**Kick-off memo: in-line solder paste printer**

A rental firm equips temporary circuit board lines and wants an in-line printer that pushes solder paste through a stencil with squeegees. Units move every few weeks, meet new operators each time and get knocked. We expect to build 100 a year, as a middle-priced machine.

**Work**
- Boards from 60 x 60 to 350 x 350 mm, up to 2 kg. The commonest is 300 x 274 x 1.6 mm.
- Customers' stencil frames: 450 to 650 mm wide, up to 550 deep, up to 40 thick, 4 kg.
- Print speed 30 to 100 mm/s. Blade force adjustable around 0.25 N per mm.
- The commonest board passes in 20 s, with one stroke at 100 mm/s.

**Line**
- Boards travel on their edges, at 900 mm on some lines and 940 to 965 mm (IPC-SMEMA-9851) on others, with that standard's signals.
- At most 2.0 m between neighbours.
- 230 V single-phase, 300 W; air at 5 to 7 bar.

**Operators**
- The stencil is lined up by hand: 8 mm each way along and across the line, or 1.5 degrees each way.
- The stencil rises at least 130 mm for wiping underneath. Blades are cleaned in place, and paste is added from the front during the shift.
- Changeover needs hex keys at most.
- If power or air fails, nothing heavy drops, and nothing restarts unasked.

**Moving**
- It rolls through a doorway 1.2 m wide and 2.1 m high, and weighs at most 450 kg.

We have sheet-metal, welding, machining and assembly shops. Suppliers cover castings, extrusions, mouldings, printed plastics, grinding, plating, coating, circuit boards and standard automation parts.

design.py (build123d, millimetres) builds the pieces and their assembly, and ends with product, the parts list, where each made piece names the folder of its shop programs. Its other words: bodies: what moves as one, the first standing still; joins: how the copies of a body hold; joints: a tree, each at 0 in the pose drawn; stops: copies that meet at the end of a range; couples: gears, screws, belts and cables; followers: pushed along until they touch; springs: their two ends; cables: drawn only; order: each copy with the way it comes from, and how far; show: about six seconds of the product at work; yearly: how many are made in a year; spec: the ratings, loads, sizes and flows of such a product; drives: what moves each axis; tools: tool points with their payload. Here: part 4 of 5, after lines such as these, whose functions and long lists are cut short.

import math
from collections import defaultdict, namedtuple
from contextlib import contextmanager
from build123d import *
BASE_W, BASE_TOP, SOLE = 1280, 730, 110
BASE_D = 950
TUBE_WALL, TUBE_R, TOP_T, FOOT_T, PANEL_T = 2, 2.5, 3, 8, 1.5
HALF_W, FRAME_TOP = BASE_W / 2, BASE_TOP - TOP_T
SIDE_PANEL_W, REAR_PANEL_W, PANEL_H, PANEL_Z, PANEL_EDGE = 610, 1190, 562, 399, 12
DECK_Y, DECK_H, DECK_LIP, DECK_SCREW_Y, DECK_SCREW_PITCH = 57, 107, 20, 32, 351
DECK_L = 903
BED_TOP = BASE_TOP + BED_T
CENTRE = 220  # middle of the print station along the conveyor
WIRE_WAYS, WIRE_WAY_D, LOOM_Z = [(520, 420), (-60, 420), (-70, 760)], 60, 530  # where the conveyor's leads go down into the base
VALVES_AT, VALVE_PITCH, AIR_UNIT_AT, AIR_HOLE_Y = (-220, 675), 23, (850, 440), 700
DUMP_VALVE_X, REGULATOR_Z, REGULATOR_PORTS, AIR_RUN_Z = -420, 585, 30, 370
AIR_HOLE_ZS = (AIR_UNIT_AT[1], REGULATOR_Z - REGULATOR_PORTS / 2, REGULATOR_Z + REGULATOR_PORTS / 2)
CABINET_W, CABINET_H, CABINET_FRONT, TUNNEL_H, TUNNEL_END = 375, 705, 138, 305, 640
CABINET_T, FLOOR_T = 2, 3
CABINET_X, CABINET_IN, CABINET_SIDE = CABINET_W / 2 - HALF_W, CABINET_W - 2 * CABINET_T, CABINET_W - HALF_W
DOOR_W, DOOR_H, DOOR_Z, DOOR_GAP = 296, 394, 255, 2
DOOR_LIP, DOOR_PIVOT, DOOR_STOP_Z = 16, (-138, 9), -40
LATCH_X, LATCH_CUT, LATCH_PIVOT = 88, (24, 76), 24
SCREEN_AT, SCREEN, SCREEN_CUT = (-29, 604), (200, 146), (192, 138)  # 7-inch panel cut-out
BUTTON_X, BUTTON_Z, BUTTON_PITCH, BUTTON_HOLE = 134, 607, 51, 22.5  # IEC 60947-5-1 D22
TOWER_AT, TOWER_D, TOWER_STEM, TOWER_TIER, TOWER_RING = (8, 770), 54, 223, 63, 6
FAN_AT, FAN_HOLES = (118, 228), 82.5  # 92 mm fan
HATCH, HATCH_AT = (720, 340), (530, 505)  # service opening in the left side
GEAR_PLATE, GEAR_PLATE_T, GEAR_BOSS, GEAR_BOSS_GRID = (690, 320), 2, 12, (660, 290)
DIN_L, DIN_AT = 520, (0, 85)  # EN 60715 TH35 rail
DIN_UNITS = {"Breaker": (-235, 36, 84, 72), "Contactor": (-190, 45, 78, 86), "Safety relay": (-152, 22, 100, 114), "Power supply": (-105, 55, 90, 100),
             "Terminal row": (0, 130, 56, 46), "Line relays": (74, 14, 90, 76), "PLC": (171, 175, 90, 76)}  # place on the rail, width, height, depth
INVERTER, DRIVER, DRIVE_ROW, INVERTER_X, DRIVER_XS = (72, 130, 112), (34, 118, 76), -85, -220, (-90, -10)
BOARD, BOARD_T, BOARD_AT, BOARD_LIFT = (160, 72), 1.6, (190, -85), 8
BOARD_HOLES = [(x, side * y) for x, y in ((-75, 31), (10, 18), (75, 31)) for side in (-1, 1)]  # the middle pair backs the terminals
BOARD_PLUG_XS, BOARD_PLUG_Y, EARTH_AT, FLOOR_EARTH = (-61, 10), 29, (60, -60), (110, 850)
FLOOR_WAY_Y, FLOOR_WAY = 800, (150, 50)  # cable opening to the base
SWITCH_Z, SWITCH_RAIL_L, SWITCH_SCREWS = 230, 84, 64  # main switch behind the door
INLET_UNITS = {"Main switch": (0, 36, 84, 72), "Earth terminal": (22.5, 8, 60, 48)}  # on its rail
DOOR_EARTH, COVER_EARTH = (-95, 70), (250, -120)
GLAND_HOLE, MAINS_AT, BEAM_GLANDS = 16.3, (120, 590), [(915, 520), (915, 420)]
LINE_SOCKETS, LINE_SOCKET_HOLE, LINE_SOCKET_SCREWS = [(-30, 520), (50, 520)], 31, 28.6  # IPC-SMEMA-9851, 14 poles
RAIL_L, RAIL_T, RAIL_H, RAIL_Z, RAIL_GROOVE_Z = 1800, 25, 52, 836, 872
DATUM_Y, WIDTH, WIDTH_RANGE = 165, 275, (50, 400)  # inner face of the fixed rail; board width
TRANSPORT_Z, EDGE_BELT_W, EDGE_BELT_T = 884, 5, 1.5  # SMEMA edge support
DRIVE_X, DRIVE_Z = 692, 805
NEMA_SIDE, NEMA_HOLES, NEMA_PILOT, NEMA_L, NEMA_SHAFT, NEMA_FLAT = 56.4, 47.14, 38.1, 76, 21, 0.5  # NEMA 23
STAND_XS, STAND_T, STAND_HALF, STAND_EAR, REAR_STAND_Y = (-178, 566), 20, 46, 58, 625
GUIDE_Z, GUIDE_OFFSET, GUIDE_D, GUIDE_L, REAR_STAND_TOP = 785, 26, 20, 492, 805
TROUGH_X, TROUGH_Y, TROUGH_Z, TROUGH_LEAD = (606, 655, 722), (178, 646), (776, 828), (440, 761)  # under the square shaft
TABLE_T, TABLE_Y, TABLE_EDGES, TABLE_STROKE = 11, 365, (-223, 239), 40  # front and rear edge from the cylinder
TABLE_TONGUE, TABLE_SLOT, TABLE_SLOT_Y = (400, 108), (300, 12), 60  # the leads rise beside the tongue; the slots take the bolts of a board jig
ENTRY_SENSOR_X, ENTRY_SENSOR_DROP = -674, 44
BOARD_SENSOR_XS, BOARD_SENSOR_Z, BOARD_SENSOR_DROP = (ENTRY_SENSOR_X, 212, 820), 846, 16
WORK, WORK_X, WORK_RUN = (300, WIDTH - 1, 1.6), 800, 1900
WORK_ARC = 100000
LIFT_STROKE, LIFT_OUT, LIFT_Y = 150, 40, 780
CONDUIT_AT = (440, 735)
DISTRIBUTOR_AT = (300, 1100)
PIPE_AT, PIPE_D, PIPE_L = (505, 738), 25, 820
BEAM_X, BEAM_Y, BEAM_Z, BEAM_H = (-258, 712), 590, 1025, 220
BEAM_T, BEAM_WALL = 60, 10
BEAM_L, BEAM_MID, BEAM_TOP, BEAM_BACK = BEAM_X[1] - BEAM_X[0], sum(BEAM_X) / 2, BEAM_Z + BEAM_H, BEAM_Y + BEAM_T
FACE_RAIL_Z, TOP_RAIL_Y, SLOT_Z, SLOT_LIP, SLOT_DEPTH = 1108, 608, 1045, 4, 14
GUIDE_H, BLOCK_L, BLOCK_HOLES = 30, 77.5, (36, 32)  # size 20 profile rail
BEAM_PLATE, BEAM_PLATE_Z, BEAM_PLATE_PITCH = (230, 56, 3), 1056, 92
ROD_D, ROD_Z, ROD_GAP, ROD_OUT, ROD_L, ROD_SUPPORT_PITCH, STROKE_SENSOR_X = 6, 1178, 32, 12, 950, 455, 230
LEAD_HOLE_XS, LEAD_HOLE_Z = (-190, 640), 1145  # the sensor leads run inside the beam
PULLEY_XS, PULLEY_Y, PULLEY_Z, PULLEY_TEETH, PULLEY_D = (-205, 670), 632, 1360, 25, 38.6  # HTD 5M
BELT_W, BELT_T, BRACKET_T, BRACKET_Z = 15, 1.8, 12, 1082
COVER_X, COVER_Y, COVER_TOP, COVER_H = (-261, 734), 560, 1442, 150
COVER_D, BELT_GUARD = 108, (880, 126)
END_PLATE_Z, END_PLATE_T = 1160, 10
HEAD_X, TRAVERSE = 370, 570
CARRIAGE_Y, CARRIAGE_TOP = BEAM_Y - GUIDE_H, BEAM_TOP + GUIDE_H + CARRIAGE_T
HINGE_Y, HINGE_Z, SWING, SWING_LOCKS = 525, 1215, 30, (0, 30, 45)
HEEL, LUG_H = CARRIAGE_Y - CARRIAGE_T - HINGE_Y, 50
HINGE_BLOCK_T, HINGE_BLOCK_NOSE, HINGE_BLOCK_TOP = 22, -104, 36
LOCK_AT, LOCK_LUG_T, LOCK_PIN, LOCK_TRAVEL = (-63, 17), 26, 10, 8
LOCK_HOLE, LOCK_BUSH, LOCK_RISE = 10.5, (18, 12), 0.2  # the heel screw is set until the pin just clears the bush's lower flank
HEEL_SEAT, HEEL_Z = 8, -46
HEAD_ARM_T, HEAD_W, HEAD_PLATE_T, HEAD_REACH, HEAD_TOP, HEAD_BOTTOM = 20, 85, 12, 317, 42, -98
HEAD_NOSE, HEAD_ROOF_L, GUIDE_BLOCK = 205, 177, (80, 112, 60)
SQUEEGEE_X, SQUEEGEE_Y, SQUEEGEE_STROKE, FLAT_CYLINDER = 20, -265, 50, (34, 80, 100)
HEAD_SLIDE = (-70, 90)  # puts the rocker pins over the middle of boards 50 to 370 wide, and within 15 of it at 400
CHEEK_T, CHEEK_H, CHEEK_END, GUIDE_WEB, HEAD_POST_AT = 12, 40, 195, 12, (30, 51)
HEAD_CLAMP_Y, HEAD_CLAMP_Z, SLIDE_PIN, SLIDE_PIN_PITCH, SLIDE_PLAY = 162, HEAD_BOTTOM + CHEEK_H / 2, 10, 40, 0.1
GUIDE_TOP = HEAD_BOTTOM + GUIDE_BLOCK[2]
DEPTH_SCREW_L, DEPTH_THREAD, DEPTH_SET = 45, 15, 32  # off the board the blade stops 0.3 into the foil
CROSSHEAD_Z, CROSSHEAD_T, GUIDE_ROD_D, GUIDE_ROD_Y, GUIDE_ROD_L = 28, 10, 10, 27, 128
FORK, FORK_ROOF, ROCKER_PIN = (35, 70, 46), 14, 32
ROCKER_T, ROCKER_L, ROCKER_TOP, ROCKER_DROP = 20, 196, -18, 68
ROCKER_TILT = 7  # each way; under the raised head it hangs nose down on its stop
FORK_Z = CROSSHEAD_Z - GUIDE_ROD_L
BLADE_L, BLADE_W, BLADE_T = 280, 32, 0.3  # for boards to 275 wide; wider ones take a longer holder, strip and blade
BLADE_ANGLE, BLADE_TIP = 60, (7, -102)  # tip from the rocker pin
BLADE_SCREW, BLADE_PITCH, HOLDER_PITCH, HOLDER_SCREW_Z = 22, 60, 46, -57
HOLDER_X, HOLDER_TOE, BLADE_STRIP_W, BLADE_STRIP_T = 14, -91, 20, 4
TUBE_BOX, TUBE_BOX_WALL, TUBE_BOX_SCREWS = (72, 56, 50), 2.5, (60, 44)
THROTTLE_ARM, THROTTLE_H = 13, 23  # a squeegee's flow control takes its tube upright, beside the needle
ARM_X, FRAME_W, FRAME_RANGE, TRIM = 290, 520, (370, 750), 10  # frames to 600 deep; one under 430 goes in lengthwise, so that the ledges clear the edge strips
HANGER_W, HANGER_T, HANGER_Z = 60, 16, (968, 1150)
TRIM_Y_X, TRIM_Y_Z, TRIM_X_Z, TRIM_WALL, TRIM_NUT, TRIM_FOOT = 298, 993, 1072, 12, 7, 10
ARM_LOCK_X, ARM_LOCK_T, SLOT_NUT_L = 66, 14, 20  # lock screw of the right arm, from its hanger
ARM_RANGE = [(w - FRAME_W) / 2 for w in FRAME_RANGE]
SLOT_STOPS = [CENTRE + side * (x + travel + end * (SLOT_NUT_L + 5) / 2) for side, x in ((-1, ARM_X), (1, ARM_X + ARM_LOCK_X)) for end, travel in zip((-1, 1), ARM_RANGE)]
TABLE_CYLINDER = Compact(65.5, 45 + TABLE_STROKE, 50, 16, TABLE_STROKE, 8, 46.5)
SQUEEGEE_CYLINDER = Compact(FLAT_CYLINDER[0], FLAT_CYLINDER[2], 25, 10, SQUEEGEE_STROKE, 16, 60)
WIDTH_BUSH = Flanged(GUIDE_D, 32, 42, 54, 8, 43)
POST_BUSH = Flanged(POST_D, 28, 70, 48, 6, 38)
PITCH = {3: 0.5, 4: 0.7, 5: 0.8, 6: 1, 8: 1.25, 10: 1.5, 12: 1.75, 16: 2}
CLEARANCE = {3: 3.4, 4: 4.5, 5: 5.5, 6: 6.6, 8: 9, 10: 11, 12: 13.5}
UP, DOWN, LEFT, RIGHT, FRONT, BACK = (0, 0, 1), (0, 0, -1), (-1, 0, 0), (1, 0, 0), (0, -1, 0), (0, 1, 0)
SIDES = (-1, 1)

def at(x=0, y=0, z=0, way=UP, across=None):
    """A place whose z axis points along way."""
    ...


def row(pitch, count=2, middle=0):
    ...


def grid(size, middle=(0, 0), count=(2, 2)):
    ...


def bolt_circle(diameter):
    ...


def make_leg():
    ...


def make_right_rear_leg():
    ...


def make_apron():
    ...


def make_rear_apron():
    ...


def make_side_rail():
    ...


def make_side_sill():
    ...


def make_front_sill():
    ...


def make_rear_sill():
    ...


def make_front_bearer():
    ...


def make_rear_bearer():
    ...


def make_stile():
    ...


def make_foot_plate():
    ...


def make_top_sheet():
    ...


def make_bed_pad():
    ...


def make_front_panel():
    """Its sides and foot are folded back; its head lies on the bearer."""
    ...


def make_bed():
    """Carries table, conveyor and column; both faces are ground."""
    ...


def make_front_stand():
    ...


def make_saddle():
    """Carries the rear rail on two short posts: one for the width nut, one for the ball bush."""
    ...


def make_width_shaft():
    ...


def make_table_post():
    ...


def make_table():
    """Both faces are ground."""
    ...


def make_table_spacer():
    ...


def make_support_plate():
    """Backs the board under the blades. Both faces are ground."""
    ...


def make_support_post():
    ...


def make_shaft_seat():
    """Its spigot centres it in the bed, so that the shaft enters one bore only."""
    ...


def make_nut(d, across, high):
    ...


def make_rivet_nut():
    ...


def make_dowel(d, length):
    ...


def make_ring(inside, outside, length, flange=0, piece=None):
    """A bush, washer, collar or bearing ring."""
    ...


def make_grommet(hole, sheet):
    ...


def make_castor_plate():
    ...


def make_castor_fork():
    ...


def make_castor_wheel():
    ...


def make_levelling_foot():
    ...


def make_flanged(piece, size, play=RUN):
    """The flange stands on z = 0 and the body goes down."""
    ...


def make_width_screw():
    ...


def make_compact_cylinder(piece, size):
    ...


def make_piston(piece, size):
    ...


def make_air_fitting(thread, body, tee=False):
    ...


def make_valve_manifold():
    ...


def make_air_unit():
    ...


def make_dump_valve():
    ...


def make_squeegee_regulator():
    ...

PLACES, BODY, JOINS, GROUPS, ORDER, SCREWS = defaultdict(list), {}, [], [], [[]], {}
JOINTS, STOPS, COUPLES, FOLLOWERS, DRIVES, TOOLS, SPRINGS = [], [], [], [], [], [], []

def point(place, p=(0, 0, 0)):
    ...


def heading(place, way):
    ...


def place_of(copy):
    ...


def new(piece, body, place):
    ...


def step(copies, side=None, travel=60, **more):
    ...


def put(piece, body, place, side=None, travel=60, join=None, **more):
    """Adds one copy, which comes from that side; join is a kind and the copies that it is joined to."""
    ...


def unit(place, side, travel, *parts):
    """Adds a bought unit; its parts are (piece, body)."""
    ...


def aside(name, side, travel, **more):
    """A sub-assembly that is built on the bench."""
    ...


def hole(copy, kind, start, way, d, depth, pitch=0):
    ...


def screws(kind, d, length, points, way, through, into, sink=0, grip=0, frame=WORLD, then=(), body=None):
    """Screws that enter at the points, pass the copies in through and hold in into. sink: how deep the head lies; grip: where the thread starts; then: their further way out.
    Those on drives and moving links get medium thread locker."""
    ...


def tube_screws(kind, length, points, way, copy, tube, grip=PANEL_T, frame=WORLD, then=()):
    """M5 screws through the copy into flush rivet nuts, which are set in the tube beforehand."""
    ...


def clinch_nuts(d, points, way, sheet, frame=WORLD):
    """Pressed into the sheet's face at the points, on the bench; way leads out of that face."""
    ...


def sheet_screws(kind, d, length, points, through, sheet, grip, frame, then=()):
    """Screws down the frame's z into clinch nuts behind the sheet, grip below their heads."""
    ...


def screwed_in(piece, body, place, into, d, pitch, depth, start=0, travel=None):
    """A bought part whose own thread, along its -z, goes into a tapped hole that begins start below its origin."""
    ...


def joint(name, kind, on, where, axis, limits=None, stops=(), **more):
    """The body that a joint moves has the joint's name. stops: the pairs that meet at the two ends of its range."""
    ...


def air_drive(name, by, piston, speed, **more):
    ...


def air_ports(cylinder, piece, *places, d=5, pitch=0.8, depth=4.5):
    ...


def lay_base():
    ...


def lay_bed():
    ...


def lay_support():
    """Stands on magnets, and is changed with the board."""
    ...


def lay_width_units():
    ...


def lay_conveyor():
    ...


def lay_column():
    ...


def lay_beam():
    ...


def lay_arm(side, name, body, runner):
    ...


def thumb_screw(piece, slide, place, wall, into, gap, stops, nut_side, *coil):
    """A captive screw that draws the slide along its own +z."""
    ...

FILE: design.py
def lay_arms():
    """While the stencil is lined up, the left arm runs free on the rail and follows the clamped frame; its lock screw then locks X."""
    nuts = [put("Slot nut", body, Pos(x, BEAM_Y + SLOT_LIP, SLOT_Z), RIGHT, BEAM_L) for x, body in ((CENTRE - ARM_X, "left arm"), (CENTRE + ARM_X + ARM_LOCK_X, "right arm"))]
    pins = [put("Slot stop", "lift", at(x, BEAM_Y + SLOT_LIP, SLOT_Z, BACK), FRONT, 30, ("press", "Beam-1")) for x in SLOT_STOPS]
    place = at(CENTRE, BEAM_Y, BEAM_PLATE_Z, FRONT)
    screws("Button", 4, 12, [(x, BEAM_PLATE[1] / 4, BEAM_PLATE[2]) for x in row(BEAM_PLATE_PITCH, 3)], DOWN, [put("Beam plate", "lift", place, FRONT, 12)], "Beam-1", frame=place)
    lock = put("Arm lock", "right arm", Pos(CENTRE + ARM_X, BEAM_Y, SLOT_Z), FRONT)
    screwed_in("Short lock screw", "right arm", at(CENTRE + ARM_X + ARM_LOCK_X, BEAM_Y - ARM_LOCK_T, SLOT_Z, FRONT), nuts[1], 6, PITCH[6], 13, start=ARM_LOCK_T - 2)
    hole(lock, "clearance", point(place_of("Short lock screw-1")), BACK, CLEARANCE[6], ARM_LOCK_T)
    lay_arm(-1, "left", "left arm", "Beam block-1")
    lay_arm(1, "right", "trim X", "Beam block-4")
    screwed_in("Long lock screw", "left arm", at(CENTRE - ARM_X, CARRIAGE_Y - HANGER_T, SLOT_Z, FRONT), nuts[0], 6, PITCH[6], 13, start=HANGER_T + GUIDE_H - 2)
    for copy in ("Left hanger-1", "Lock block-1"):
        hole(copy, "clearance", point(place_of("Long lock screw-1")), BACK, CLEARANCE[6], HANGER_T + GUIDE_H)
    place = at(CENTRE + ARM_X + HANGER_W / 2 + TRIM + TRIM_NUT + 1 + TRIM_WALL, CARRIAGE_Y - HANGER_T / 2, TRIM_X_Z, RIGHT)
    centred = {"traverse": CENTRE - HEAD_X}  # each arm's lock screw is slackened to slide it; it is drawn tight
    joint("left arm", "slide", "lift", point(place_of(nuts[0])), LEFT, ARM_RANGE, ([nuts[0], pins[0]], [nuts[0], pins[1]]), holds_by=[nuts[0], "Beam-1"])
    joint("right arm", "slide", "lift", point(place_of(nuts[1])), RIGHT, ARM_RANGE, ([nuts[1], pins[2]], [nuts[1], pins[3]]), holds_by=[nuts[1], "Beam-1"], after=centred)
    thumb_screw("Thumb screw", "trim X", place, lock, "Right hanger-1", TRIM_NUT + 1 + TRIM, (["Trim pin-1", lock],) * 2, FRONT)


def squeegee_frame(side):
    """Its x points outward."""
    return HEAD * Pos(side * SQUEEGEE_X, SQUEEGEE_Y) * Rot(Z=90 - 90 * side)


def lay_squeegee_drive(side, name, roof):
    body, frame = name + " squeegee", squeegee_frame(side)
    up, down = heading(frame, UP), heading(frame, DOWN)
    ram = unit(frame * at(z=HEAD_TOP + HEAD_PLATE_T, way=DOWN), up, 30, ("Squeegee cylinder", BODY[roof]), ("Squeegee piston", body))
    screws("Cap", 5, 16, [(0, y, HEAD_TOP) for y in row(SQUEEGEE_CYLINDER.holes)], UP, [roof], ram[0], sink=5.5, grip=HEAD_PLATE_T, frame=frame)
    air_ports(ram[0], "Air throttle", *[at(0, y, -SQUEEGEE_CYLINDER.length, DOWN, LEFT) for y in row(16)])
    with aside(name + " guide rods", down, 30):
        bar = put("Crosshead", body, frame * Pos(Z=CROSSHEAD_Z))
        rods = [put("Guide rod", body, frame * Pos(0, y, FORK_Z), down) for y in row(2 * GUIDE_ROD_Y)]
        for rod in rods:
            screws("Cap", 5, 12, [(0, 0, GUIDE_ROD_L + CROSSHEAD_T)], DOWN, [bar], rod, sink=5.5, frame=place_of(rod))
    screws("Countersunk", 6, 20, [(0, 0, CROSSHEAD_Z)], UP, [bar], ram[1], grip=CROSSHEAD_T, frame=frame)
    return ram, rods


def lay_guide_block(roof):
    body, middle, up, down = BODY[roof], HEAD * Pos(Y=SQUEEGEE_Y), heading(HEAD, UP), heading(HEAD, DOWN)
    posts, seat = [(x, HEAD_POST_AT[1]) for x in row(2 * HEAD_POST_AT[0])], CROSSHEAD_Z - DEPTH_SET - 4
    step([new("Head post", body, middle * Pos(x, y, GUIDE_TOP)) for x, y in posts], down)
    with aside("guide block", down, 100):
        guide = put("Guide block", body, middle)
        for side, name in zip(SIDES, ("left", "right")):
            frame = squeegee_frame(side)
            for y in row(2 * GUIDE_ROD_Y):
                put("Rod bush", body, frame * at(0, y, GUIDE_TOP, DOWN), up, 30, ("press", guide))
                put("Rod bush", body, frame * at(0, y, HEAD_BOTTOM), down, 30, ("press", guide))
            nut = put("Depth nut", body, frame * Pos(Z=GUIDE_TOP), up, 20)
            screw = screwed_in("Depth screw", name + " depth screw", frame * Pos(Z=seat), guide, 6, PITCH[6], DEPTH_THREAD, start=seat - GUIDE_TOP, travel=DEPTH_SCREW_L + 5)
            joint(BODY[screw], "screw", body, point(place_of(screw)), down, [360 * travel / PITCH[6] for travel in (seat - GUIDE_TOP - DEPTH_SCREW_L - 6, seat - GUIDE_TOP - 5.2)], (None, [screw, nut]),
                  pitch=PITCH[6], comes_out=True)
    screws("Cap", 6, 100, [(x, y, HEAD_TOP + HEAD_PLATE_T) for x, y in posts], DOWN, [roof], guide, sink=6.5, frame=middle)
    return guide


def lay_squeegee(side, name, ram, rods):
    body, rocker, frame = name + " squeegee", name + " rocker", squeegee_frame(side)
    down, outward = heading(frame, DOWN), heading(frame, RIGHT)
    fork = put("Fork", body, frame * Pos(Z=FORK_Z), down)
    for rod in rods:
        screws("Cap", 5, 16, [(0, 0, -FORK_ROOF)], UP, [fork], rod, sink=5.5, frame=place_of(rod))
    pivot = frame * Pos(Z=FORK_Z - ROCKER_PIN) * Rot(X=side * ROCKER_TILT)
    edge = pivot * Pos(BLADE_TIP[0], 0, BLADE_TIP[1]) * Rot(Y=BLADE_ANGLE)
    with aside(name + " blade", down, 60):
        plate = put("Rocker", rocker, pivot)
        put("Rocker bush", rocker, pivot * at(-7.5, way=RIGHT), outward, 25, ("press", plate))
        with aside(name + " holder", heading(pivot, DOWN), 40):
            holder = put("Blade holder", rocker, pivot)
            blade = put("Blade", rocker, edge, heading(edge, DOWN), 20)
            strip = put("Blade strip", rocker, edge * Pos(-BLADE_SCREW, 0, -BLADE_T), heading(edge, DOWN), 20)
            screws("Button", 4, 10, [(0, y, -BLADE_STRIP_T) for y in row(BLADE_PITCH, 5)], UP, [strip, blade], holder, frame=place_of(strip))
        screws("Cap", 5, 12, [(ROCKER_T / 2 - 0.1, y, HOLDER_SCREW_Z) for y in row(HOLDER_PITCH, 4)], LEFT, [plate], holder, sink=6, frame=pivot)
    put("Rocker pin", body, pivot * at(-FORK[0] / 2, way=RIGHT), outward, 40, ("press", fork))
    joint(body, "slide", "head slide", point(frame), down, (0, SQUEEGEE_STROKE), (ram, ram), after={name + " depth screw": 360 * (SQUEEGEE_STROKE - DEPTH_SET) / PITCH[6]})
    air_drive(body, ram, SQUEEGEE_CYLINDER.bore, 100)
    joint(rocker, "hinge", body, point(pivot), RIGHT, (-2 * ROCKER_TILT, 0), ([plate, fork],) * 2, holds_by="load")
    TOOLS.append({"on": blade, "at": point(edge), "payload_kg": 0.5})  # the roll of paste


def lay_head_slide():
    body, up, middle = "head slide", heading(HEAD, UP), HEAD * Pos(0, SQUEEGEE_Y, HEAD_TOP)
    roof, sides = put("Head roof", body, middle), list(zip(SIDES, ("left", "right")))
    drives = [lay_squeegee_drive(side, name, roof) for side, name in sides]
    guide = lay_guide_block(roof)
    for (side, name), parts in zip(sides, drives):
        lay_squeegee(side, name, *parts)
    face = put("Head face", body, HEAD * Pos(Y=-HEAD_REACH), heading(HEAD, FRONT))
    screws("Cap", 5, 16, [(x, -HEAD_PLATE_T, HEAD_TOP + HEAD_PLATE_T / 2) for x in row(56)], BACK, [face], roof, sink=5.5, frame=place_of(face))
    screws("Cap", 4, 16, [(0, -HEAD_PLATE_T, z) for z in row(34, 2, HEAD_BOTTOM + GUIDE_BLOCK[2] / 2)], BACK, [face], guide, sink=4.5, frame=place_of(face))
    place = middle * Pos(Z=HEAD_PLATE_T + SQUEEGEE_CYLINDER.length)
    with aside("tube box", up, 30):
        box = put("Tube box", body, place)
        put("Conduit gland", body, place * Pos(Z=TUBE_BOX[2]), up, 15)
        put("Gland nut", body, place * at(z=TUBE_BOX[2] - TUBE_BOX_WALL, way=DOWN), heading(HEAD, DOWN), 55)
    for n, x in enumerate(row(TUBE_BOX_SCREWS[0]), 1):
        screws("Cap", 4, 50, [(x, y, TUBE_BOX[2]) for y in row(TUBE_BOX_SCREWS[1])], DOWN, [box], f"Squeegee cylinder-{n}", sink=7, grip=TUBE_BOX[2], frame=place)
    return guide


def lay_head():
    back, cheek, clamp = heading(HEAD, BACK), HEAD_ARM_T / 2 + CHEEK_T, HEAD * Pos(0, SQUEEGEE_Y + HEAD_CLAMP_Y, HEAD_CLAMP_Z)
    with aside("head", FRONT, 100):
        arm = put("Head arm", "swing", HEAD)
        for side in SIDES:
            put("Hinge bush", "swing", HEAD * at(side * HEAD_ARM_T / 2, way=(-side, 0, 0)), (side, 0, 0), 20, ("press", arm))
        put("Lock bush", "swing", HEAD * Pos(Z=LOCK_RISE) * at(HEAD_ARM_T / 2, *LOCK_AT, LEFT), RIGHT, 20, ("press", arm))
        put("Heel nut", "swing", HEAD * at(0, HEEL_SEAT, HEEL_Z, BACK), back, 30)
        heel = screwed_in("Heel screw", "swing", HEAD * at(0, HEEL - 4, HEEL_Z, BACK), arm, 6, PITCH[6], 18, start=HEEL - 4 - HEEL_SEAT)
        with aside("squeegees", heading(HEAD, FRONT), 260):
            guide = lay_head_slide()
        pins = [put("Slide pin", BODY[guide], clamp * at(cheek, y, way=LEFT), RIGHT, 50, ("press", guide)) for y in row(SLIDE_PIN_PITCH)]
        hole(guide, "clearance", point(clamp, (cheek, 0, 0)), LEFT, CLEARANCE[8], CHEEK_T)
        screwed_in("Star screw", BODY[guide], clamp * at(cheek, way=RIGHT), guide, 8, PITCH[8], CHEEK_T + 1, start=CHEEK_T + HEAD_ARM_T, travel=55)
    joint(BODY[guide], "slide", "swing", point(clamp), back, HEAD_SLIDE, [[pin, arm] for pin in pins], holds_by=[guide, arm])
    put("Hinge pin", "traverse", HINGE * at(-HEAD_ARM_T / 2 - 1 - HINGE_BLOCK_T, way=RIGHT), LEFT, 80, ("press", "Lock lug-1", "Hinge block-1"))
    place = HINGE * at(HEAD_ARM_T / 2 + 1 + LOCK_LUG_T, *LOCK_AT, RIGHT)
    hole("Lock lug-1", "tapped", point(place), LEFT, 16, LOCK_LUG_T + 1, 1.5)
    plunger = unit(place, RIGHT, 45, ("Plunger body", "traverse"), ("Plunger pin", "swing lock"))
    joint("swing lock", "slide", "traverse", point(place), RIGHT, (0, LOCK_TRAVEL), (plunger, plunger))
    joint("swing", "hinge", "traverse", point(HINGE), LEFT, (SWING_LOCKS[0] - SWING, SWING_LOCKS[-1] - SWING), [[copy, "Carriage plate-1"] for copy in (heel, arm)],
          holds_by=[plunger[1], arm], after={"swing lock": LOCK_TRAVEL})  # the plunger can't be parked out, and the head's weight binds it until a hand takes the head


def by_hatch(place, *moves):
    """The way out of the cabinet: these moves, then to the middle of the service opening and through it."""
    x, y, z = sum(map(Vector, moves), place.position)
    return [*moves, (0, HATCH_AT[0] - y, BASE_TOP + HATCH_AT[1] - z), (-CABINET_W - 60, 0, 0)]


def gland(place):
    put("Gland", "frame", place, heading(place, UP), 15)
    put("Gland nut", "frame", place * at(z=-CABINET_T, way=DOWN), path=by_hatch(place, heading(place, (0, 0, -30))))


def lay_door(shell):
    door = CABINET * Pos(Z=DOOR_Z)
    ends = [door * at(*DOOR_PIVOT, side * (DOOR_H / 2 + DOOR_GAP), (0, 0, side)) for side in SIDES]
    latch = door * at(LATCH_X, way=FRONT)
    spindle = latch * Pos(Y=LATCH_PIVOT)
    with aside("door", FRONT, 40):
        leaf = put("Door", "door", door)
        earth_boss(door * at(DOOR_EARTH[0], PANEL_T, DOOR_EARTH[1], BACK, LEFT), leaf)
        parts = [new("Latch housing", "door", latch), new("Latch button", "door", latch * Pos(Z=2.5)), new("Latch lever", "latch", spindle)]
        step(parts, FRONT, 30)
        screws("Button", 4, 8, [(0, -20, -13)], UP, [put("Latch bracket", "door", latch, BACK, 20)], parts[0], grip=2, frame=latch)
    for n, end in enumerate(ends, 1):
        put("Door washer", "frame", end * at(way=DOWN), FRONT, 20)
        put("Door pin", "frame", end * Pos(Z=-8), join=("press", f"Door block-{n}"), path=by_hatch(end, heading(end, (0, 0, -25)), (0, 60, 0), (0, 0, 400 if n == 1 else 20)))
    cam = put("Latch cam", "latch", spindle * Pos(Z=-DOOR_LIP), path=by_hatch(spindle, (0, 40, 0), (-10, 0, 150)))
    screws("Button", 4, 8, [(0, 0, -DOOR_LIP - 3)], UP, [cam], parts[2], grip=3, frame=spindle, then=by_hatch(spindle, (0, 30, 150)))
    joint("door", "hinge", "frame", point(ends[0]), DOWN, (0, 105), ([leaf, "Door stop-1"], [leaf, shell]), after={"latch": 90}, holds_by=[cam, "Door block-3"])
    joint("latch", "hinge", "door", point(spindle), FRONT, (0, 90), holds_by=[parts[2], parts[0]])  # the bought latch's own catch holds its lever


def earth_stud(place, through, sheet, thickness, way_out):
    put("Earth lug", "frame", place, path=way_out)
    sheet_screws("Button", 5, 10, [(0, 0, 0.8)], [through], sheet, thickness + 0.8, place, way_out)


def earth_boss(place, sheet):
    """Welded inside a door or cover, and masked for coating."""
    stud, seat = put("Plate boss", BODY[sheet], place, heading(place, UP), 30, ("weld", sheet)), place * Pos(Z=GEAR_BOSS)
    put("Earth lug", BODY[sheet], seat, heading(place, UP), 20)
    screws("Button", 5, 10, [(0, 0, 0.8)], DOWN, [], None, frame=seat, body=BODY[stud])


def lay_gear_plate():
    with aside("gear plate", LEFT, 420):
        plate = put("Gear plate", "frame", GEAR)
        rail = put("DIN rail", "frame", GEAR * Pos(*DIN_AT), LEFT, 20)
        sheet_screws("Button", 4, 8, [(x, 0, 1) for x in row(160, 4)], [rail], plate, 1 + GEAR_PLATE_T, place_of(rail))
        for piece, (x, *_) in DIN_UNITS.items():
            put(piece, "frame", place_of(rail) * Pos(x), LEFT, 130, ("snap", rail))
        earth_stud(GEAR * Pos(*EARTH_AT), plate, plate, GEAR_PLATE_T, [(-60, 0, 0)])
        for piece, x, size in [("Inverter", INVERTER_X, INVERTER)] + [("Stepper driver", x, DRIVER) for x in DRIVER_XS]:
            place = GEAR * Pos(x, DRIVE_ROW)
            sheet_screws("Button", 4, 10, [(0, y, 4) for y in row(size[1] - 11)], [put(piece, "frame", place, LEFT, 130)], plate, 4 + GEAR_PLATE_T, place)
        place = GEAR * Pos(*BOARD_AT)
        clinch_nuts(3, [(x, y, -GEAR_PLATE_T) for x, y in BOARD_HOLES], DOWN, plate, place)
        posts = [put("Board post", "frame", place * Pos(x, y), LEFT, 11) for x, y in BOARD_HOLES]
        put("Valve board", "frame", place * Pos(Z=BOARD_LIFT), LEFT, 130)
        for post in posts:
            screws("Button", 3, 6, [(0, 0, BOARD_LIFT + BOARD_T)], DOWN, [], post, grip=BOARD_T, frame=place_of(post))
    for n, (x, y) in enumerate(grid(GEAR_BOSS_GRID), 1):
        screws("Button", 5, 10, [(x, y, 0)], DOWN, [plate], f"Plate boss-{n}", frame=GEAR)


def lay_cabinet():
    with aside("cabinet", UP, 400):
        shell = put("Cabinet shell", "frame", CABINET)  # TIG welds, ground flush
        for side in SIDES:
            put("Door block", "frame", CABINET * at(*DOOR_PIVOT, DOOR_Z + side * (DOOR_H / 2 + DOOR_GAP), (0, 0, side)), BACK, 20, ("weld", shell))
        for z in (LATCH_PIVOT, DOOR_STOP_Z):
            keeper = put("Door block", "frame", CABINET * at(DOOR_W / 2 + DOOR_GAP + 1, DOOR_PIVOT[1], DOOR_Z + z, RIGHT, UP), BACK, 20, ("weld", shell))
        put("Door stop", "frame", CABINET * Pos(DOOR_W / 2 + 1, DOOR_LIP, DOOR_Z + DOOR_STOP_Z), BACK, 20, ("weld", keeper))
        right = put("Cabinet right side", "frame", CABINET * Pos(CABINET_IN / 2), RIGHT, join=("weld", shell))
        for x, y in grid(GEAR_BOSS_GRID):
            put("Plate boss", "frame", GEAR * Pos(x, y, -GEAR_PLATE_T - GEAR_BOSS), LEFT, 30, ("weld", right))
        liner = put("Tunnel liner", "frame", CABINET, LEFT, 400, ("weld", right))
        floors = [put(piece, "frame", CABINET * Pos(Y=y), DOWN, 20, ("weld", shell, liner)) for piece, y in (("Front floor", CABINET_FRONT / 2), ("Rear floor", FLOOR_WAY_Y))]
        with aside("cabinet side", LEFT, 60):
            put("Cabinet left side", "frame", CABINET * Pos(-CABINET_W / 2), join=("weld", shell, liner))
        place = CABINET * at(0, CABINET_FRONT - CABINET_T - GEAR_BOSS, SWITCH_Z, FRONT)
        for x in row(SWITCH_SCREWS):
            put("Plate boss", "frame", place * Pos(x, 0, -GEAR_BOSS), FRONT, 150, ("weld", liner))
        rail = put("Switch rail", "frame", place, FRONT, 150)
        screws("Button", 5, 10, [(x, 0, 1) for x in row(SWITCH_SCREWS)], DOWN, [rail], None, frame=place)
        for piece, (x, *_) in INLET_UNITS.items():
            put(piece, "frame", place * Pos(x), FRONT, 150, ("snap", rail))
        put("Edge trim", "frame", place_of(floors[1]), DOWN, 15, ("snap", floors[1]))
        place = CABINET * at(SCREEN_AT[0], 0, SCREEN_AT[1], FRONT)
        panel, glass = unit(place, FRONT, 40, ("Touch panel", "frame"), ("Touch glass", "frame"))
        JOINS.append([glass, panel, "glue"])
        for x, y in grid((140, SCREEN_CUT[1] - 16)):
            seat = place * Pos(x, y) * Rot(Z=180 * (y < 0))
            way_out = by_hatch(seat, (0, 40, 0))
            screws("Button", 4, 8, [(0, 0, -30)], UP, [put("Panel clip", "frame", seat, path=way_out)], panel, grip=2, frame=seat, then=way_out)
        for z, name, kind, cap in zip(row(BUTTON_PITCH, 3, BUTTON_Z), ("start button", "stop button", "emergency stop"), ("Button", "Button", "Emergency"), ("Green cap", "Red cap", "Mushroom")):
            place = CABINET * at(BUTTON_X, 0, z, FRONT)
            parts = unit(place, FRONT, 25, (kind + " body", "frame"), (cap, name))
            put(kind + " contacts", "frame", place * Pos(Z=-CABINET_T), path=by_hatch(place, (0, 40, 0)))
            joint(name, "slide", "frame", point(place), BACK, (0, 4), (parts, parts))
        place = CABINET * Pos(*TOWER_AT, CABINET_H)
        levels = [TOWER_STEM + n * TOWER_TIER for n in range(4)]
        tiers = [new(piece, "frame", place * Pos(Z=z)) for z, piece in zip(levels, ("Green lens", "Amber lens", "Red lens"))]
        tiers += [new(piece, "frame", place * Pos(Z=z - TOWER_RING)) for z, piece in zip(levels[1:], ("Tower ring", "Tower ring", "Tower cap"))]
        step([new("Tower stem", "frame", place), *tiers], UP, 20)
        screws("Button", 4, 8, [(x, y, -CABINET_T) for x, y in bolt_circle(54)], UP, [shell], "Tower stem-1", grip=CABINET_T, frame=place, then=by_hatch(place))
        place = CABINET * at(FAN_AT[0], TUNNEL_END, FAN_AT[1], BACK)
        fan = put("Fan", "frame", place * Pos(Z=CABINET_T), path=[(0, 20, 0), (0, 0, 250), (-380, 0, 0)])
        guard = put("Fan guard", "frame", place * Pos(Z=-2), FRONT, 20)
        screws("Button", 4, 12, [(x, y, -2) for x, y in grid((FAN_HOLES,) * 2)], UP, [guard, liner], fan, grip=2 + CABINET_T, frame=place)
        gland(CABINET * at(MAINS_AT[0], BASE_D, MAINS_AT[1], BACK))
        for x, z in LINE_SOCKETS:
            place = CABINET * at(x, BASE_D, z, BACK)
            socket = put("Line socket", "frame", place, BACK, 30)
            sheet_screws("Button", 3, 8, [(a, b, 2.4) for a, b in grid((LINE_SOCKET_SCREWS,) * 2)], [socket], shell, 2.4 + CABINET_T, place)
        for y, z in BEAM_GLANDS:
            gland(CABINET * at(CABINET_W / 2, y, z, RIGHT))
    front, rear = map(place_of, floors)
    sheet_screws("Cap", 6, 12, [(x, 30, FLOOR_T) for x in (-90, 30, 150)], floors[:1], "Top sheet-1", FLOOR_T + TOP_T, front)
    sheet_screws("Cap", 6, 12, [(x, y, FLOOR_T) for x, y in grid((240, 140), (30, -20))], floors[1:], "Top sheet-1", FLOOR_T + TOP_T, rear, by_hatch(rear, (0, 0, 400)))
    place = CABINET * at(*FLOOR_EARTH, FLOOR_T, across=LEFT)
    earth_stud(place, floors[1], "Top sheet-1", FLOOR_T + TOP_T, by_hatch(place, (0, 0, 400)))
    lay_gear_plate()
    lay_door(shell)


def lay_covers():
    place = at(-HALF_W, HATCH_AT[0], BASE_TOP + HATCH_AT[1], LEFT, FRONT)
    with aside("service cover", LEFT, 60):
        cover = put("Service cover", "frame", place)
        earth_boss(place * at(*COVER_EARTH, 0, DOWN, LEFT), cover)
    sheet_screws("Button", 4, 8, [(x, y, PANEL_T) for x, y in grid((HATCH[0] / 2 + 10, HATCH[1] + 20), count=(3, 2))], [cover], "Cabinet left side-1", PANEL_T + CABINET_T, place)
    place = Pos(BEAM_X[1], BEAM_Y + BEAM_T / 2, END_PLATE_Z)
    end = put("Beam end plate", "lift", place, RIGHT)
    screws("Cap", 5, 16, [(END_PLATE_T, y, BEAM_Z + z - END_PLATE_Z) for y, z in ((0, 155), (8, BEAM_H - BEAM_WALL / 2))], LEFT, [end], "Beam-1", sink=5.5, frame=place)
    with aside("beam cover", UP, 170):
        cover = put("Beam cover", "lift", Pos(COVER_X[0], COVER_Y, COVER_TOP))
        put("Belt guard", "lift", Pos(COVER_X[1] - 4, COVER_Y + COVER_D - PANEL_T, COVER_TOP - 4), DOWN, 160, ("weld", cover))  # spot welds
    for x, y, into in [(x, BEAM_BACK + BRACKET_T / 2, bracket) for x, bracket in zip(PULLEY_XS, ("Motor bracket-1", "Idler bracket-1"))] + [(BEAM_X[1] + END_PLATE_T / 2, BEAM_Y + 15, end)]:
        screws("Button", 5, 10, [(x, y, COVER_TOP)], DOWN, [cover], into)
    place = Pos(HALF_W - DECK_L / 2, 0, BASE_TOP)
    with aside("deck", FRONT, 160):
        deck = put("Deck", "frame", place)
        for x in row((DECK_L - PANEL_T) / 2, 3):  # the middle one is a rib
            put("Deck end", "frame", place * Pos(x), BACK, 100, ("weld", deck))
    points = [(x, DECK_SCREW_Y, PANEL_T) for x in row(DECK_SCREW_PITCH, 3)]
    sheet_screws("Button", 6, 10, points, [deck], "Top sheet-1", PANEL_T + TOP_T, place)
    for spot in points:  # room for the nuts
        hole("Apron-1", "clearance", point(place, spot), DOWN, 13, 10)
    for piece, place, pitch, count, (sill, rail) in (
            ("Left panel", at(-HALF_W, BASE_D / 2, PANEL_Z, LEFT, FRONT), 240, 3, ("Side sill-1", "Side rail-1")),
            ("Right panel", at(HALF_W, BASE_D / 2, PANEL_Z, RIGHT), 240, 3, ("Side sill-2", "Side rail-2")),
            ("Rear panel", at(0, BASE_D, PANEL_Z, BACK, LEFT), 350, 4, ("Rear sill-1", "Rear apron-1"))):
        panel = put(piece, "frame", place, heading(place, UP), 100)
        for y, into in zip(row(PANEL_H - 2 * PANEL_EDGE), (sill, rail)):
            tube_screws("Button", 12, [(x, y, PANEL_T) for x in row(pitch, count)], DOWN, panel, into, frame=place)
    for z in AIR_HOLE_ZS:
        put("Grommet", "frame", at(HALF_W, AIR_HOLE_Y, z, RIGHT), RIGHT, 15, ("snap", "Right panel-1"))
    put("Mains plug", "frame", at(CABINET_X + MAINS_AT[0] + 300, BASE_D + 60, 15, RIGHT), UP)


def lay_work():
    """The board rides on the belts until the support plate lifts it off them."""
    place = Pos(WORK_X, DATUM_Y + WORK[1] / 2, TRANSPORT_Z)
    put("Circuit board", "board", place, UP, 20)
    joint("board", "turn-slide", "frame", point(place, (0, WORK_ARC, 0)), LEFT, {"slide": (0, WORK_RUN), "turn": (0, 1)}, loose=True)


HINGE = Pos(HEAD_X, HINGE_Y, HINGE_Z)
HEAD = HINGE * Rot(X=-SWING)
CABINET = Pos(CABINET_X, 0, BASE_TOP)
GEAR = at(CABINET_SIDE - CABINET_T - GEAR_BOSS - GEAR_PLATE_T, HATCH_AT[0], BASE_TOP + HATCH_AT[1], LEFT, FRONT)
for lay in (lay_base, lay_bed, lay_width_units, lay_conveyor, lay_support, lay_cabinet, lay_column, lay_beam, lay_arms, lay_head, lay_covers, lay_work):
    lay()


# Wiring and air lines

CABLES = []
MAINS, LOW_VOLTS, SIGNAL, EARTH, RED_TUBE, BLUE_TUBE = "black rubber", "#27408b plastic", "#55585c plastic", "#9fbf2a plastic", "#e0452c plastic", "#2f62c4 plastic"


def cable(d, finish, *way, bend=3.5):
    """Runs along the corners, rounded by so many diameters; a name among them is the body that carries the corners after it."""
    body, corners = "frame", []
    for item in way:
        if isinstance(item, str):
            body = item
        else:
            corners.append((body, Vector(item)))
    runs = [b - a for (_, a), (_, b) in zip(corners, corners[1:])]
    turns = [0, *(math.tan(math.radians(a.get_angle(b) / 2)) for a, b in zip(runs, runs[1:])), 0]
    room = [run.length / max(a + b, 1e-6) for run, a, b in zip(runs, turns, turns[1:])]
    through = []
    for n, (body, corner) in enumerate(corners):
        reach = turns[n] * min(bend * d, *room[max(n - 1, 0):n + 1])
        for run, sign in [(runs[k], sign) for k, sign in ((n - 1, -1), (n, 1)) if 0 <= k < len(runs)]:
            spot = corner + run.normalized() * sign * reach
            if not through or math.dist(through[-1][1], spot) > 0.5:
                through.append([body, [round(v, 2) for v in spot], [round(v, 4) for v in run.normalized()]])
    CABLES.append({"d": d, "finish": finish, "through": through})


def terminal(piece, along, side, n=0):
    """On the top (1) or bottom (-1) face of a unit, in the gear plate's frame."""
    if piece in DIN_UNITS:
        x, _, height, depth = DIN_UNITS[piece]
        return DIN_AT[0] + x + along, DIN_AT[1] + side * height / 2, depth - 26
    if piece == "Valve board":
        return BOARD_AT[0] + along, BOARD_AT[1] + side * (BOARD_PLUG_Y + 4), BOARD_LIFT + BOARD_T + 4
    x, size = (INVERTER_X, INVERTER) if piece == "Inverter" else (DRIVER_XS[n], DRIVER)
    return x + along, DRIVE_ROW + side * (size[1] / 2 - 11), size[2] / 2 + 8


def lane(start, level, end, height=None):
    """From a terminal to its lane, and along this."""
    return [point(GEAR, p) for p in (start, (start[0], level, start[2]), (end, level, height or start[2]))]


def wire(start, end, level, d=4, finish=LOW_VOLTS):
    cable(d, finish, *lane(start, level, end[0], end[2]), point(GEAR, end))


def to_base(start, level, n):
    """The n-th cable down through the cabinet's floor."""
    x = CABINET_X + FLOOR_WAY[0] / 2 - 14 - 11 * n
    return [*lane(start, level, HATCH_AT[0] - FLOOR_WAY_Y - 10), (x, FLOOR_WAY_Y + 10, BASE_TOP + 200), (x, FLOOR_WAY_Y + 10, LOOM_Z - 6 * n)]


def up_through(way, n, dx, dy, z):
    x, y = WIRE_WAYS[way][0] + dx, WIRE_WAYS[way][1] + dy
    return [(x, y, LOOM_Z - 6 * n), (x, y, z)]


def nozzle(copy, size, out, end=1):
    """A point before a push-in fitting, and its mouth."""
    return [point(place_of(copy), (end * (1.5 * size + gap), 0, size)) for gap in (out, 0)]


def valve_port(valve, side, out):
    return [point(place_of("Valve manifold-1"), (row(VALVE_PITCH, 6)[valve], 70 + gap, 10 * side)) for gap in (0, out)]


def lug_mouth(n, out):
    return [point(place_of(f"Earth lug-{n}"), (0, 18 + gap, 2.5)) for gap in (out, 0)]


def wire_cabinet():
    inlet = point(place_of("Gland-1"))
    switch, roof = place_of("Main switch-1"), BASE_TOP + CABINET_H - 14
    drop = point(switch, (0, 42, 46))
    cord = [(*drop[:2], roof), (drop[0] + 45, 200, roof), (drop[0] + 45, HATCH_AT[0] + 320, roof), (inlet[0], HATCH_AT[0] + 330, inlet[2]), (inlet[0], BASE_D + 60, inlet[2]),
            (inlet[0], BASE_D + 60, 15), point(place_of("Mains plug-1"), (0, 0, -55))]
    cable(8, MAINS, drop, *cord, bend=3)
    earth = place_of("Earth terminal-1")
    cable(3, EARTH, *[point(earth, (0, y, 22)) for y in (30, 70)], point(switch, (0, 110, 46)), *cord, bend=8)  # the cord's earth core, left longest
    cable(3, EARTH, *lane(terminal("Terminal row", -59, 1), 190, 420), *[point(earth, (x, y, 22)) for x, y in ((40, 250), (40, -60), (0, -60), (0, -30))])
    feed, coil = terminal("Breaker", -8, -1), terminal("Contactor", -10, 1)
    cable(5, MAINS, *lane(feed, 18, -285), *lane(coil, 150, -285)[::-1])
    wire(terminal("Breaker", 8, -1), terminal("Power supply", 0, -1), 16, 5, MAINS)
    wire(terminal("Contactor", 10, -1), terminal("Inverter", -10, 1), 8, 5, MAINS)
    cable(5, MAINS, *lane(terminal("Breaker", 0, 1), 163, 420), *[point(switch, (x, y, 46)) for x, y in ((50, 250), (50, -75), (0, -75), (0, -42))])
    cable(3, EARTH, *lane(terminal("Terminal row", -58, -1), 22, EARTH_AT[0])[:2], point(GEAR, (EARTH_AT[0], 22, 12)), *lug_mouth(2, 30))
    cable(3, EARTH, *lane(terminal("Terminal row", -48, -1), 26, -300), (CABINET_X + FLOOR_EARTH[0], FLOOR_EARTH[1] - 55, BASE_TOP + 60), *lug_mouth(1, 37))
    for along, end, level in ((-63, ("Power supply", 15, -1), 30), (-43, ("Inverter", 0, 1), 0)):
        wire(terminal("Terminal row", along, -1), terminal(*end), level, 3, EARTH)
    for n, along, level in ((3, 0, 30), (4, 8, 34)):  # door and service cover, each with a loop of slack
        (x, y, z), mouth = lug_mouth(n, 70)
        cable(3, EARTH, *lane(terminal("Terminal row", along, -1), level, 300), (x + 130, y + 80, z - 90), BODY[f"Earth lug-{n}"], (x + 40, y + 30, z), (x, y, z), mouth)
    for start, end, level in ((("Power supply", 10, 1), ("Terminal row", -45, 1), 150), (("Terminal row", 55, 1), ("PLC", -65, 1), 150),
                              (("Terminal row", -35, 1), ("Safety relay", 7, 1), 157), (("Safety relay", -7, 1), ("Contactor", 2, 1), 152),
                              (("Safety relay", -7, -1), ("PLC", -71, -1), 14), (("Safety relay", 0, -1), ("Terminal row", -35, -1), 10), (("Terminal row", -15, -1), ("Stepper driver", -8, 1, 0), 4),
                              (("Terminal row", 25, -1), ("Stepper driver", -8, 1, 1), 4), (("Terminal row", 50, -1), ("Valve board", BOARD_PLUG_XS[0], 1), 20)):
        wire(terminal(*start), terminal(*end), level)
    for along, end, level in ((-65, ("Stepper driver", 8, 1, 1), -2), (-55, ("Stepper driver", 8, 1, 0), -8), (-45, ("Inverter", 20, 1), -14), (65, ("Valve board", BOARD_PLUG_XS[1], 1), -10)):
        wire(terminal("PLC", along, -1), terminal(*end), level, 4, SIGNAL)
    for start, level, x, finish in ((("Terminal row", 40, 1), 178, -30, LOW_VOLTS), (("PLC", 25, 1), 172, 30, SIGNAL)):
        cable(4, finish, *lane(terminal(*start), level, 370), *[point(place_of("Touch panel-1"), (x, -40, -28 - gap)) for gap in (60, 0)])
    for start, level, contacts in ((("PLC", 65, 1), 150, "Button contacts-1"), (("PLC", 50, 1), 157, "Button contacts-2"), (("Safety relay", 0, 1), 165, "Emergency contacts-1")):
        cable(4, SIGNAL, *lane(terminal(*start), level, 360), *[point(place_of(contacts), (0, 0, -46 - gap)) for gap in (40, 0)])
    wire(terminal("Safety relay", 7, -1), terminal("Contactor", 18, -1), 12, 3, SIGNAL)  # the reset loop, through the mirror contact and the start button
    cable(4, SIGNAL, *lane(terminal("Safety relay", -3.5, 1), 182, 350), *[point(place_of("Button contacts-1"), (-10, 0, -46 - gap)) for gap in (40, 0)])
    wire(terminal("PLC", -80, 1), terminal("Line relays", 0, 1), 146, 3, SIGNAL)
    for n, side in enumerate(SIDES, 1):  # each socket has a dry contact going out and an input coming in
        for start, level, x in ((("Line relays", 3 * side, -1), -34 + 2 * side, -4), (("PLC", 78 + 3 * side, -1), -42 + 2 * side, 4)):
            cable(3, SIGNAL, *lane(terminal(*start), level, 40, 140), point(GEAR, (-290, level, 140)), *[point(place_of(f"Line socket-{n}"), (x, 0, -14 - gap)) for gap in (40, 0)])
    wire(terminal("PLC", -40, 1), point(GEAR.inverse(), point(place_of("Tower stem-1"), (0, 0, 30))), 172, 5, SIGNAL)
    for side, finish in zip(SIDES, ("red plastic", "black plastic")):
        wire(terminal("Terminal row", -25 + 2 * side, -1), point(GEAR.inverse(), point(place_of("Fan-1"), (15 + 2 * side, -46, 12))), -20 - 2 * side, 2, finish)
    y, z = point(place_of("Gland-2"))[1:]
    cable(8, MAINS, *lane(terminal("Inverter", 0, -1), -172, HATCH_AT[0] - y), (CABINET_SIDE - 80, y, z), (CABINET_SIDE + 190, y, z), "lift", (CABINET_SIDE + 190, y, z + 130),
          *[point(place_of("Gearmotor-1"), (0, -60 + rise, -140 - gap)) for gap, rise in ((110, 80), (50, 0), (0, 0))], bend=5)
    y, z = y + 2.5, point(place_of("Gland-3"))[2]
    cable(3, EARTH, *lane(terminal("Terminal row", -53, -1), -28, HATCH_AT[0] - y), (CABINET_SIDE - 36, y, z), (CABINET_SIDE + 215, y, z), "lift", (CABINET_SIDE + 215, y, z + 250),
          *[point(place_of("Gearmotor-1"), (18, -60 + rise, -140 - gap)) for gap, rise in ((85, 100), (60, 0), (0, 0))], bend=8)

def wire_machine():
    y, z = point(place_of("Gland-3"))[1:]
    face, exit_x = BEAM_Y - ROD_OUT - 10, LEAD_HOLE_XS[0]
    droops = ([(-84, face, 1155), (-118, face, 1138), (-132, face, 1108), (-162, face, 1098), (exit_x - 2, face - 4, 1120), (exit_x - 2, face - 4, LEAD_HOLE_Z)],
              [(545, face, 1145), (575, face, 1104), (616, face, 1098), (LEAD_HOLE_XS[1], face - 4, 1120), (LEAD_HOLE_XS[1], face - 4, LEAD_HOLE_Z),
               (LEAD_HOLE_XS[1], BEAM_Y + 25, LEAD_HOLE_Z), (exit_x + 2, BEAM_Y + 25, LEAD_HOLE_Z)])
    for n, (side, droop) in enumerate(zip(SIDES, droops), 2):
        switch = f"Proximity switch-{n}"
        cable(3, SIGNAL, BODY[switch], *[point(place_of(switch), (0, 5 + gap, 3)) for gap in (0, 24)], "lift", *droop, (exit_x + 2 * side, BEAM_BACK + 50, LEAD_HOLE_Z),
              (exit_x + 2 * side, BEAM_BACK + 90, z - 130), "frame", (exit_x + 2 * side, y - 40, z - 130), (exit_x + 2 * side, y, z + 2 * side), (CABINET_SIDE - 50, y, z + 2 * side),
              *lane(terminal("PLC", -30 + 5 * side, -1), 2 * side, HATCH_AT[0] - y, 34)[::-1], bend=5)
    low, rail = BED_TOP + 4, DATUM_Y + 6
    entry, stop, leave = BOARD_SENSOR_XS
    plug = point(place_of("Stepper-1"), (NEMA_SIDE / 2 + 7, 0, 7 - NEMA_L))
    cable(5, MAINS, *to_base(terminal("Stepper driver", 0, -1, 0), -165, 0), *up_through(2, 0, 8, plug[1] - WIRE_WAYS[2][1], plug[2]), plug)
    plug = point(place_of("Stepper-2"), (NEMA_SIDE / 2 + 7, 0, 7 - NEMA_L))
    trough = [(TROUGH_X[0] + 4, TROUGH_LEAD[0], low + 1), (TROUGH_X[1] - 18, *TROUGH_LEAD), (DRIVE_X, *TROUGH_LEAD), (DRIVE_X, 690, TROUGH_LEAD[1])]
    cable(5, MAINS, *to_base(terminal("Stepper driver", 0, -1, 1), -173, 1), *up_through(0, 1, 12, 0, low + 1), *trough, (HALF_W - 20, plug[1], low + 4), (HALF_W - 20, *plug[1:]), plug)
    cable(7, SIGNAL, *to_base(terminal("Valve board", BOARD_PLUG_XS[1], -1), -182, 2)[:-1], *[point(place_of("Valve manifold-1"), (x, y, -91)) for x, y in ((-194, 160), (-194, 40), (-70, 40))])
    cable(3, SIGNAL, *[point(place_of("Dump valve-1"), (0, 30, z)) for z in (-70, -91)], point(place_of("Valve manifold-1"), (-70, 30, -91)))
    cable(3, SIGNAL, *to_base(terminal("Terminal row", 35, -1), 8, 11), *[point(place_of("Dump valve-1"), (-33, 18, z)) for z in (-190, -50)])  # pressure switch
    sensors = (
        [*up_through(2, 3, -8, 0, REAR_STAND_TOP + PANEL_T + 3), *[point(place_of("Proximity switch-1"), (0, 5 + gap, 3)) for gap in (50, 0)]],
        [*up_through(1, 4, 0, 0, low), (CABINET_SIDE + 10, rail + 20, low), (entry + 75, rail, low), (entry - 12, rail, low + 26),
         (entry - 12, rail, BOARD_SENSOR_Z - ENTRY_SENSOR_DROP)],
        [*up_through(1, 5, 10, -8, low), (0, rail + 14, low), (0, rail, RAIL_Z + 8), (stop - 16, rail, RAIL_Z + 8)],
        [*up_through(0, 6, 2, -12, low), (STAND_XS[1] - 72, rail + 16, low), (STAND_XS[1] - 72, rail + 8, RAIL_Z + 2), (leave - 16, rail + 8, RAIL_Z + 2)],
        *[[(CENTRE - 200, LIFT_Y + 38, LOOM_Z - 6 * n), "height", *[point(place_of("Lift cylinder-1"), (-4 - gap, 39, z)) for gap in (90, 0)]] for n, z in ((7, -59), (8, 61 - 121 - LIFT_STROKE))],
        *[[(CENTRE, TABLE_Y + side * (TABLE_CYLINDER.side / 2 - 1.4), z) for z in (LOOM_Z - 6 * n, BASE_TOP - depth)] for n, side, depth in ((9, -1, 20), (10, 1, 20 + TABLE_STROKE))])
    for n, way in enumerate(sensors):
        cable(3, SIGNAL, *to_base(terminal("PLC", -10 + 10 * n, -1), 30 - 4 * n, n + 3), *way)


def bundle(finish, valves, y, *way):
    """A sheathed bundle of 4 mm tubes, fanned out to its valves."""
    ports = [valve_port(valve, side, 14) for valve in valves for side in SIDES]
    x, front, z = (sum(port[0][k] for port in ports) / len(ports) for k in range(3))
    for n, port in enumerate(ports):
        core = Vector(x, front, z) + (Vector(port[0]) - Vector(x, front, z)).normalized() * 3
        cable(4, (RED_TUBE, BLUE_TUBE)[n % 2], *port, core + (0, 34, 0), core + (0, 50, 0))
    cable(12, finish, (x, front + 48, z), (x, front + 100, z), (x, y, z - 105), *way, bend=15)


def pipe_air():
    dump, manifold = place_of("Dump valve-1"), place_of("Valve manifold-1")
    inlets = [[(HALF_W + 27, AIR_UNIT_AT[0] - port, z), (HALF_W + 27, AIR_HOLE_Y + 65, z), (HALF_W + 55, AIR_HOLE_Y, z), (HALF_W - 60 - 12 * n, AIR_HOLE_Y, z),
               (HALF_W - 60 - 12 * n, AIR_HOLE_Y, AIR_RUN_Z + 12 * n), (x, AIR_HOLE_Y, AIR_RUN_Z + 12 * n)]
              for n, (z, port, x) in enumerate(zip(AIR_HOLE_ZS, (58, 37, 37), (DUMP_VALVE_X - 100, VALVES_AT[0] + 132, DUMP_VALVE_X + 50)))]
    cable(8, BLUE_TUBE, *inlets[0], *[point(dump, (x, 12, 0)) for x in (-100, -41)])
    cable(8, BLUE_TUBE, point(dump, (41, 12, 0)), point(manifold, (-101, 12, 0)))
    cable(6, RED_TUBE, *inlets[1], *[point(manifold, (x, 12, 0)) for x in (145, 101)])
    cable(6, BLUE_TUBE, *inlets[2], *[point(dump, spot) for spot in ((50, 100, -60), (12, 100, 0), (12, 57, 0))])
    for n, (side, finish) in enumerate(zip(SIDES[::-1], (BLUE_TUBE, RED_TUBE)), 1):
        start, end = valve_port(0, side, 115 + 6 * side), nozzle(f"Check valve-{n}", 18, 75 + 25 * side)
        cable(8, finish, *start, (*start[1][:2], end[0][2]), *end)
        own, other = (place_of(f"Check valve-{k}") for k in (n, 3 - n))  # each is opened by the other's feed
        cable(4, finish, *[point(own, (22, side * y, 18)) for y in (8, 27)], *[point(other, (0, side * y, 24)) for y in (27, 9)])
        fitting, size = (("Flow control-1", 13), ("Table check valve-1", 16))[n - 1]
        start, end, z = valve_port(4, side, 45 + 5 * side), nozzle(fitting, size, 60 + 10 * side), 556 - 4 * side
        cable(6, finish, *start, (*start[1][:2], z), (*end[0][:2], z), *end)
        start, end, z = valve_port(5, side, 24 + 4 * side), point(place_of(f"Air stud-{n}"), (0, 0, 10)), 570 - 3 * side
        x, y, beside = WIRE_WAYS[0][0] - 12, WIRE_WAYS[0][1] + 6 * side, CENTRE + TABLE_TONGUE[0] / 2 + 25 + 4 * side
        cable(4, finish, *start, (*start[1][:2], z), (x, y, z), (x, y, BED_TOP + 5), (beside, end[1], BED_TOP + 5), (beside, *end[1:]), end)
    upper, lower = place_of("Flow control-1"), place_of("Table check valve-1")  # the table's check valve is opened by the upper port's feed
    cable(4, BLUE_TUBE, *[point(upper, (15, -y, 13)) for y in (6, 25)], *[point(lower, (0, y, 21)) for y in (27, 8)])
    level = VALVES_AT[1] - 105
    head = [point(place_of("Conduit gland-1"), (0, 0, z)) for z in (55, -8)]
    bundle(MAINS, (1, 2), 900, (PIPE_AT[0], 900, level), (*PIPE_AT, level), (*PIPE_AT, 1578), (*PIPE_AT, 1644), (552, 655, 1624), (606, 548, 1490), (598, 530, 1362),
           "traverse", (556, 445, 1362), (543, 440, 1550), (490, 445, 1608), "head slide", (412, 450, 1602), *head)
    for n in range(1, 5):
        throttle = place_of(f"Air throttle-{n}")
        mouth, above, top = (point(throttle, (THROTTLE_ARM, 0, z)) for z in (THROTTLE_H, THROTTLE_H + 5.5, TUBE_BOX[2] - 8))
        core = Vector(head[1]) + (Vector(top) - Vector(head[1])).normalized() * 3
        cable(4, (RED_TUBE, BLUE_TUBE)[n % 2], "head slide", mouth, above, core - Vector(heading(throttle, UP)) * 5.5, core)
    block_at = place_of("Air distributor-1")
    bundle("#8b8d90 plastic", (3,), 880, (CONDUIT_AT[0], 880, level), (*CONDUIT_AT, level), (*CONDUIT_AT, 1340), (CONDUIT_AT[0], 860, 1340),
           "lift", (CONDUIT_AT[0], 860, DISTRIBUTOR_AT[1]), (DISTRIBUTOR_AT[0], 860, DISTRIBUTOR_AT[1]), point(block_at, (0, 32, 0)))
    for k, side in enumerate(SIDES):
        for j, finish in enumerate((RED_TUBE, BLUE_TUBE)):
            tee, n = f"Air tee-{2 * k + j + 1}", 2 * k + j
            start, end = nozzle(f"Air elbow-{n + 1}", 10, 25), nozzle(tee, 10, 25, -1)
            cable(4, finish, BODY[tee], *start[::-1], (Vector(start[0]) + Vector(end[0])) / 2 + (0, 0, 16), *end, bend=40)
            outlet, lift = point(block_at, (row(14, 4)[n], 16, -20)), 5 * j
            sag = [(-25, 470, 975), (-25, 560, 958), "lift", (17, 640, 1003)] if side < 0 else [(465, 470, 960), (515, 545, 925), "lift", (490, 612, 895), (445, 650, 912), (425, 645, 1003)]
            cable(4, finish, BODY[tee], *nozzle(tee, 10, 70)[::-1], *[p if p == "lift" else (*p[:2], p[2] + lift) for p in sag],
                  (outlet[0], 642, 1003 + lift), (*outlet[:2], 1003 + lift), outlet, bend=10)


wire_cabinet()
wire_machine()
pipe_air()


def copies(piece, shape):
    return [place * shape for place in PLACES[piece]]


if __name__ == "__main__":
    assembly = Compound(children=[
        *copies("Side rail", make_side_rail()),  # Side rail
        *copies("Leg", make_leg()),  # Leg
        *copies("Foot plate", make_foot_plate()),  # Foot plate
        *copies("Weld nut", make_nut(16, 24, 13)),  # Weld nut
        *copies("Right rear leg", make_right_rear_leg()),  # Right rear leg
        *copies("Side sill", make_side_sill()),  # Side sill
        *copies("Apron", make_apron()),  # Apron
        *copies("Rear apron", make_rear_apron()),  # Rear apron
        *copies("Front bearer", make_front_bearer()),  # Front bearer
        *copies("Rear bearer", make_rear_bearer()),  # Rear bearer
        *copies("Front sill", make_front_sill()),  # Front sill
        *copies("Rear sill", make_rear_sill()),  # Rear sill
        *copies("Stile", make_stile()),  # Stile
        *copies("Top sheet", make_top_sheet()),  # Top sheet
        *copies("Bed pad", make_bed_pad()),  # Bed pad
        *copies("Base grommet", make_grommet(WIRE_WAY_D, TOP_T)),  # Base grommet
        *copies("Castor plate", make_castor_plate()),  # Castor plate
        *copies("Castor fork", make_castor_fork()),  # Castor fork
        *copies("Castor wheel", make_castor_wheel()),  # Castor wheel
        *copies("Levelling foot", make_levelling_foot()),  # Levelling foot
        *copies("Foot nut", make_nut(16, 24, 8)),  # Foot nut
        *copies("Front panel", make_front_panel()),  # Front panel
        *copies("Rivet nut", make_rivet_nut()),  # Rivet nut
        *copies("Valve manifold", make_valve_manifold()),  # Valve manifold
        *copies("Air unit", make_air_unit()),  # Air unit
        *copies("Squeegee regulator", make_squeegee_regulator()),  # Squeegee regulator
        *copies("Dump valve", make_dump_valve()),  # Dump valve
        *copies("Bed", make_bed()),  # Bed
        *copies("Shaft seat", make_shaft_seat()),  # Shaft seat
        *copies("Table cylinder", make_compact_cylinder("Table cylinder", TABLE_CYLINDER)),  # Table cylinder
        *copies("Table piston", make_piston("Table piston", TABLE_CYLINDER)),  # Table piston
        *copies("Flow control", make_air_fitting(9.73, 13)),  # Flow control
        *copies("Table check valve", make_air_fitting(9.73, 16)),  # Table check valve
        *copies("Post bush", make_flanged("Post bush", POST_BUSH)),  # Post bush
        *copies("Table spacer", make_table_spacer()),  # Table spacer
        *copies("Table", make_table()),  # Table
        *copies("Table post", make_table_post()),  # Table post
        *copies("Support plate", make_support_plate()),  # Support plate
        *copies("Support post", make_support_post()),  # Support post
        *copies("Post magnet", make_dowel(12, 3)),  # Post magnet
        *copies("Front stand", make_front_stand()),  # Front stand
        *copies("Bearing 608 outer", make_ring(12.6, 22, 7)),  # Bearing 608 outer
        *copies("Bearing 608 inner", make_ring(8, 12.5, 7)),  # Bearing 608 inner
        *copies("Width screw", make_width_screw()),  # Width screw
        *copies("Width shaft", make_width_shaft()),  # Width shaft
        *copies("Set collar", make_ring(20, 32, 14, piece="Set collar")),  # Set collar
        *copies("Saddle", make_saddle()),  # Saddle
        *copies("Width bush", make_flanged("Width bush", WIDTH_BUSH)),  # Width bush
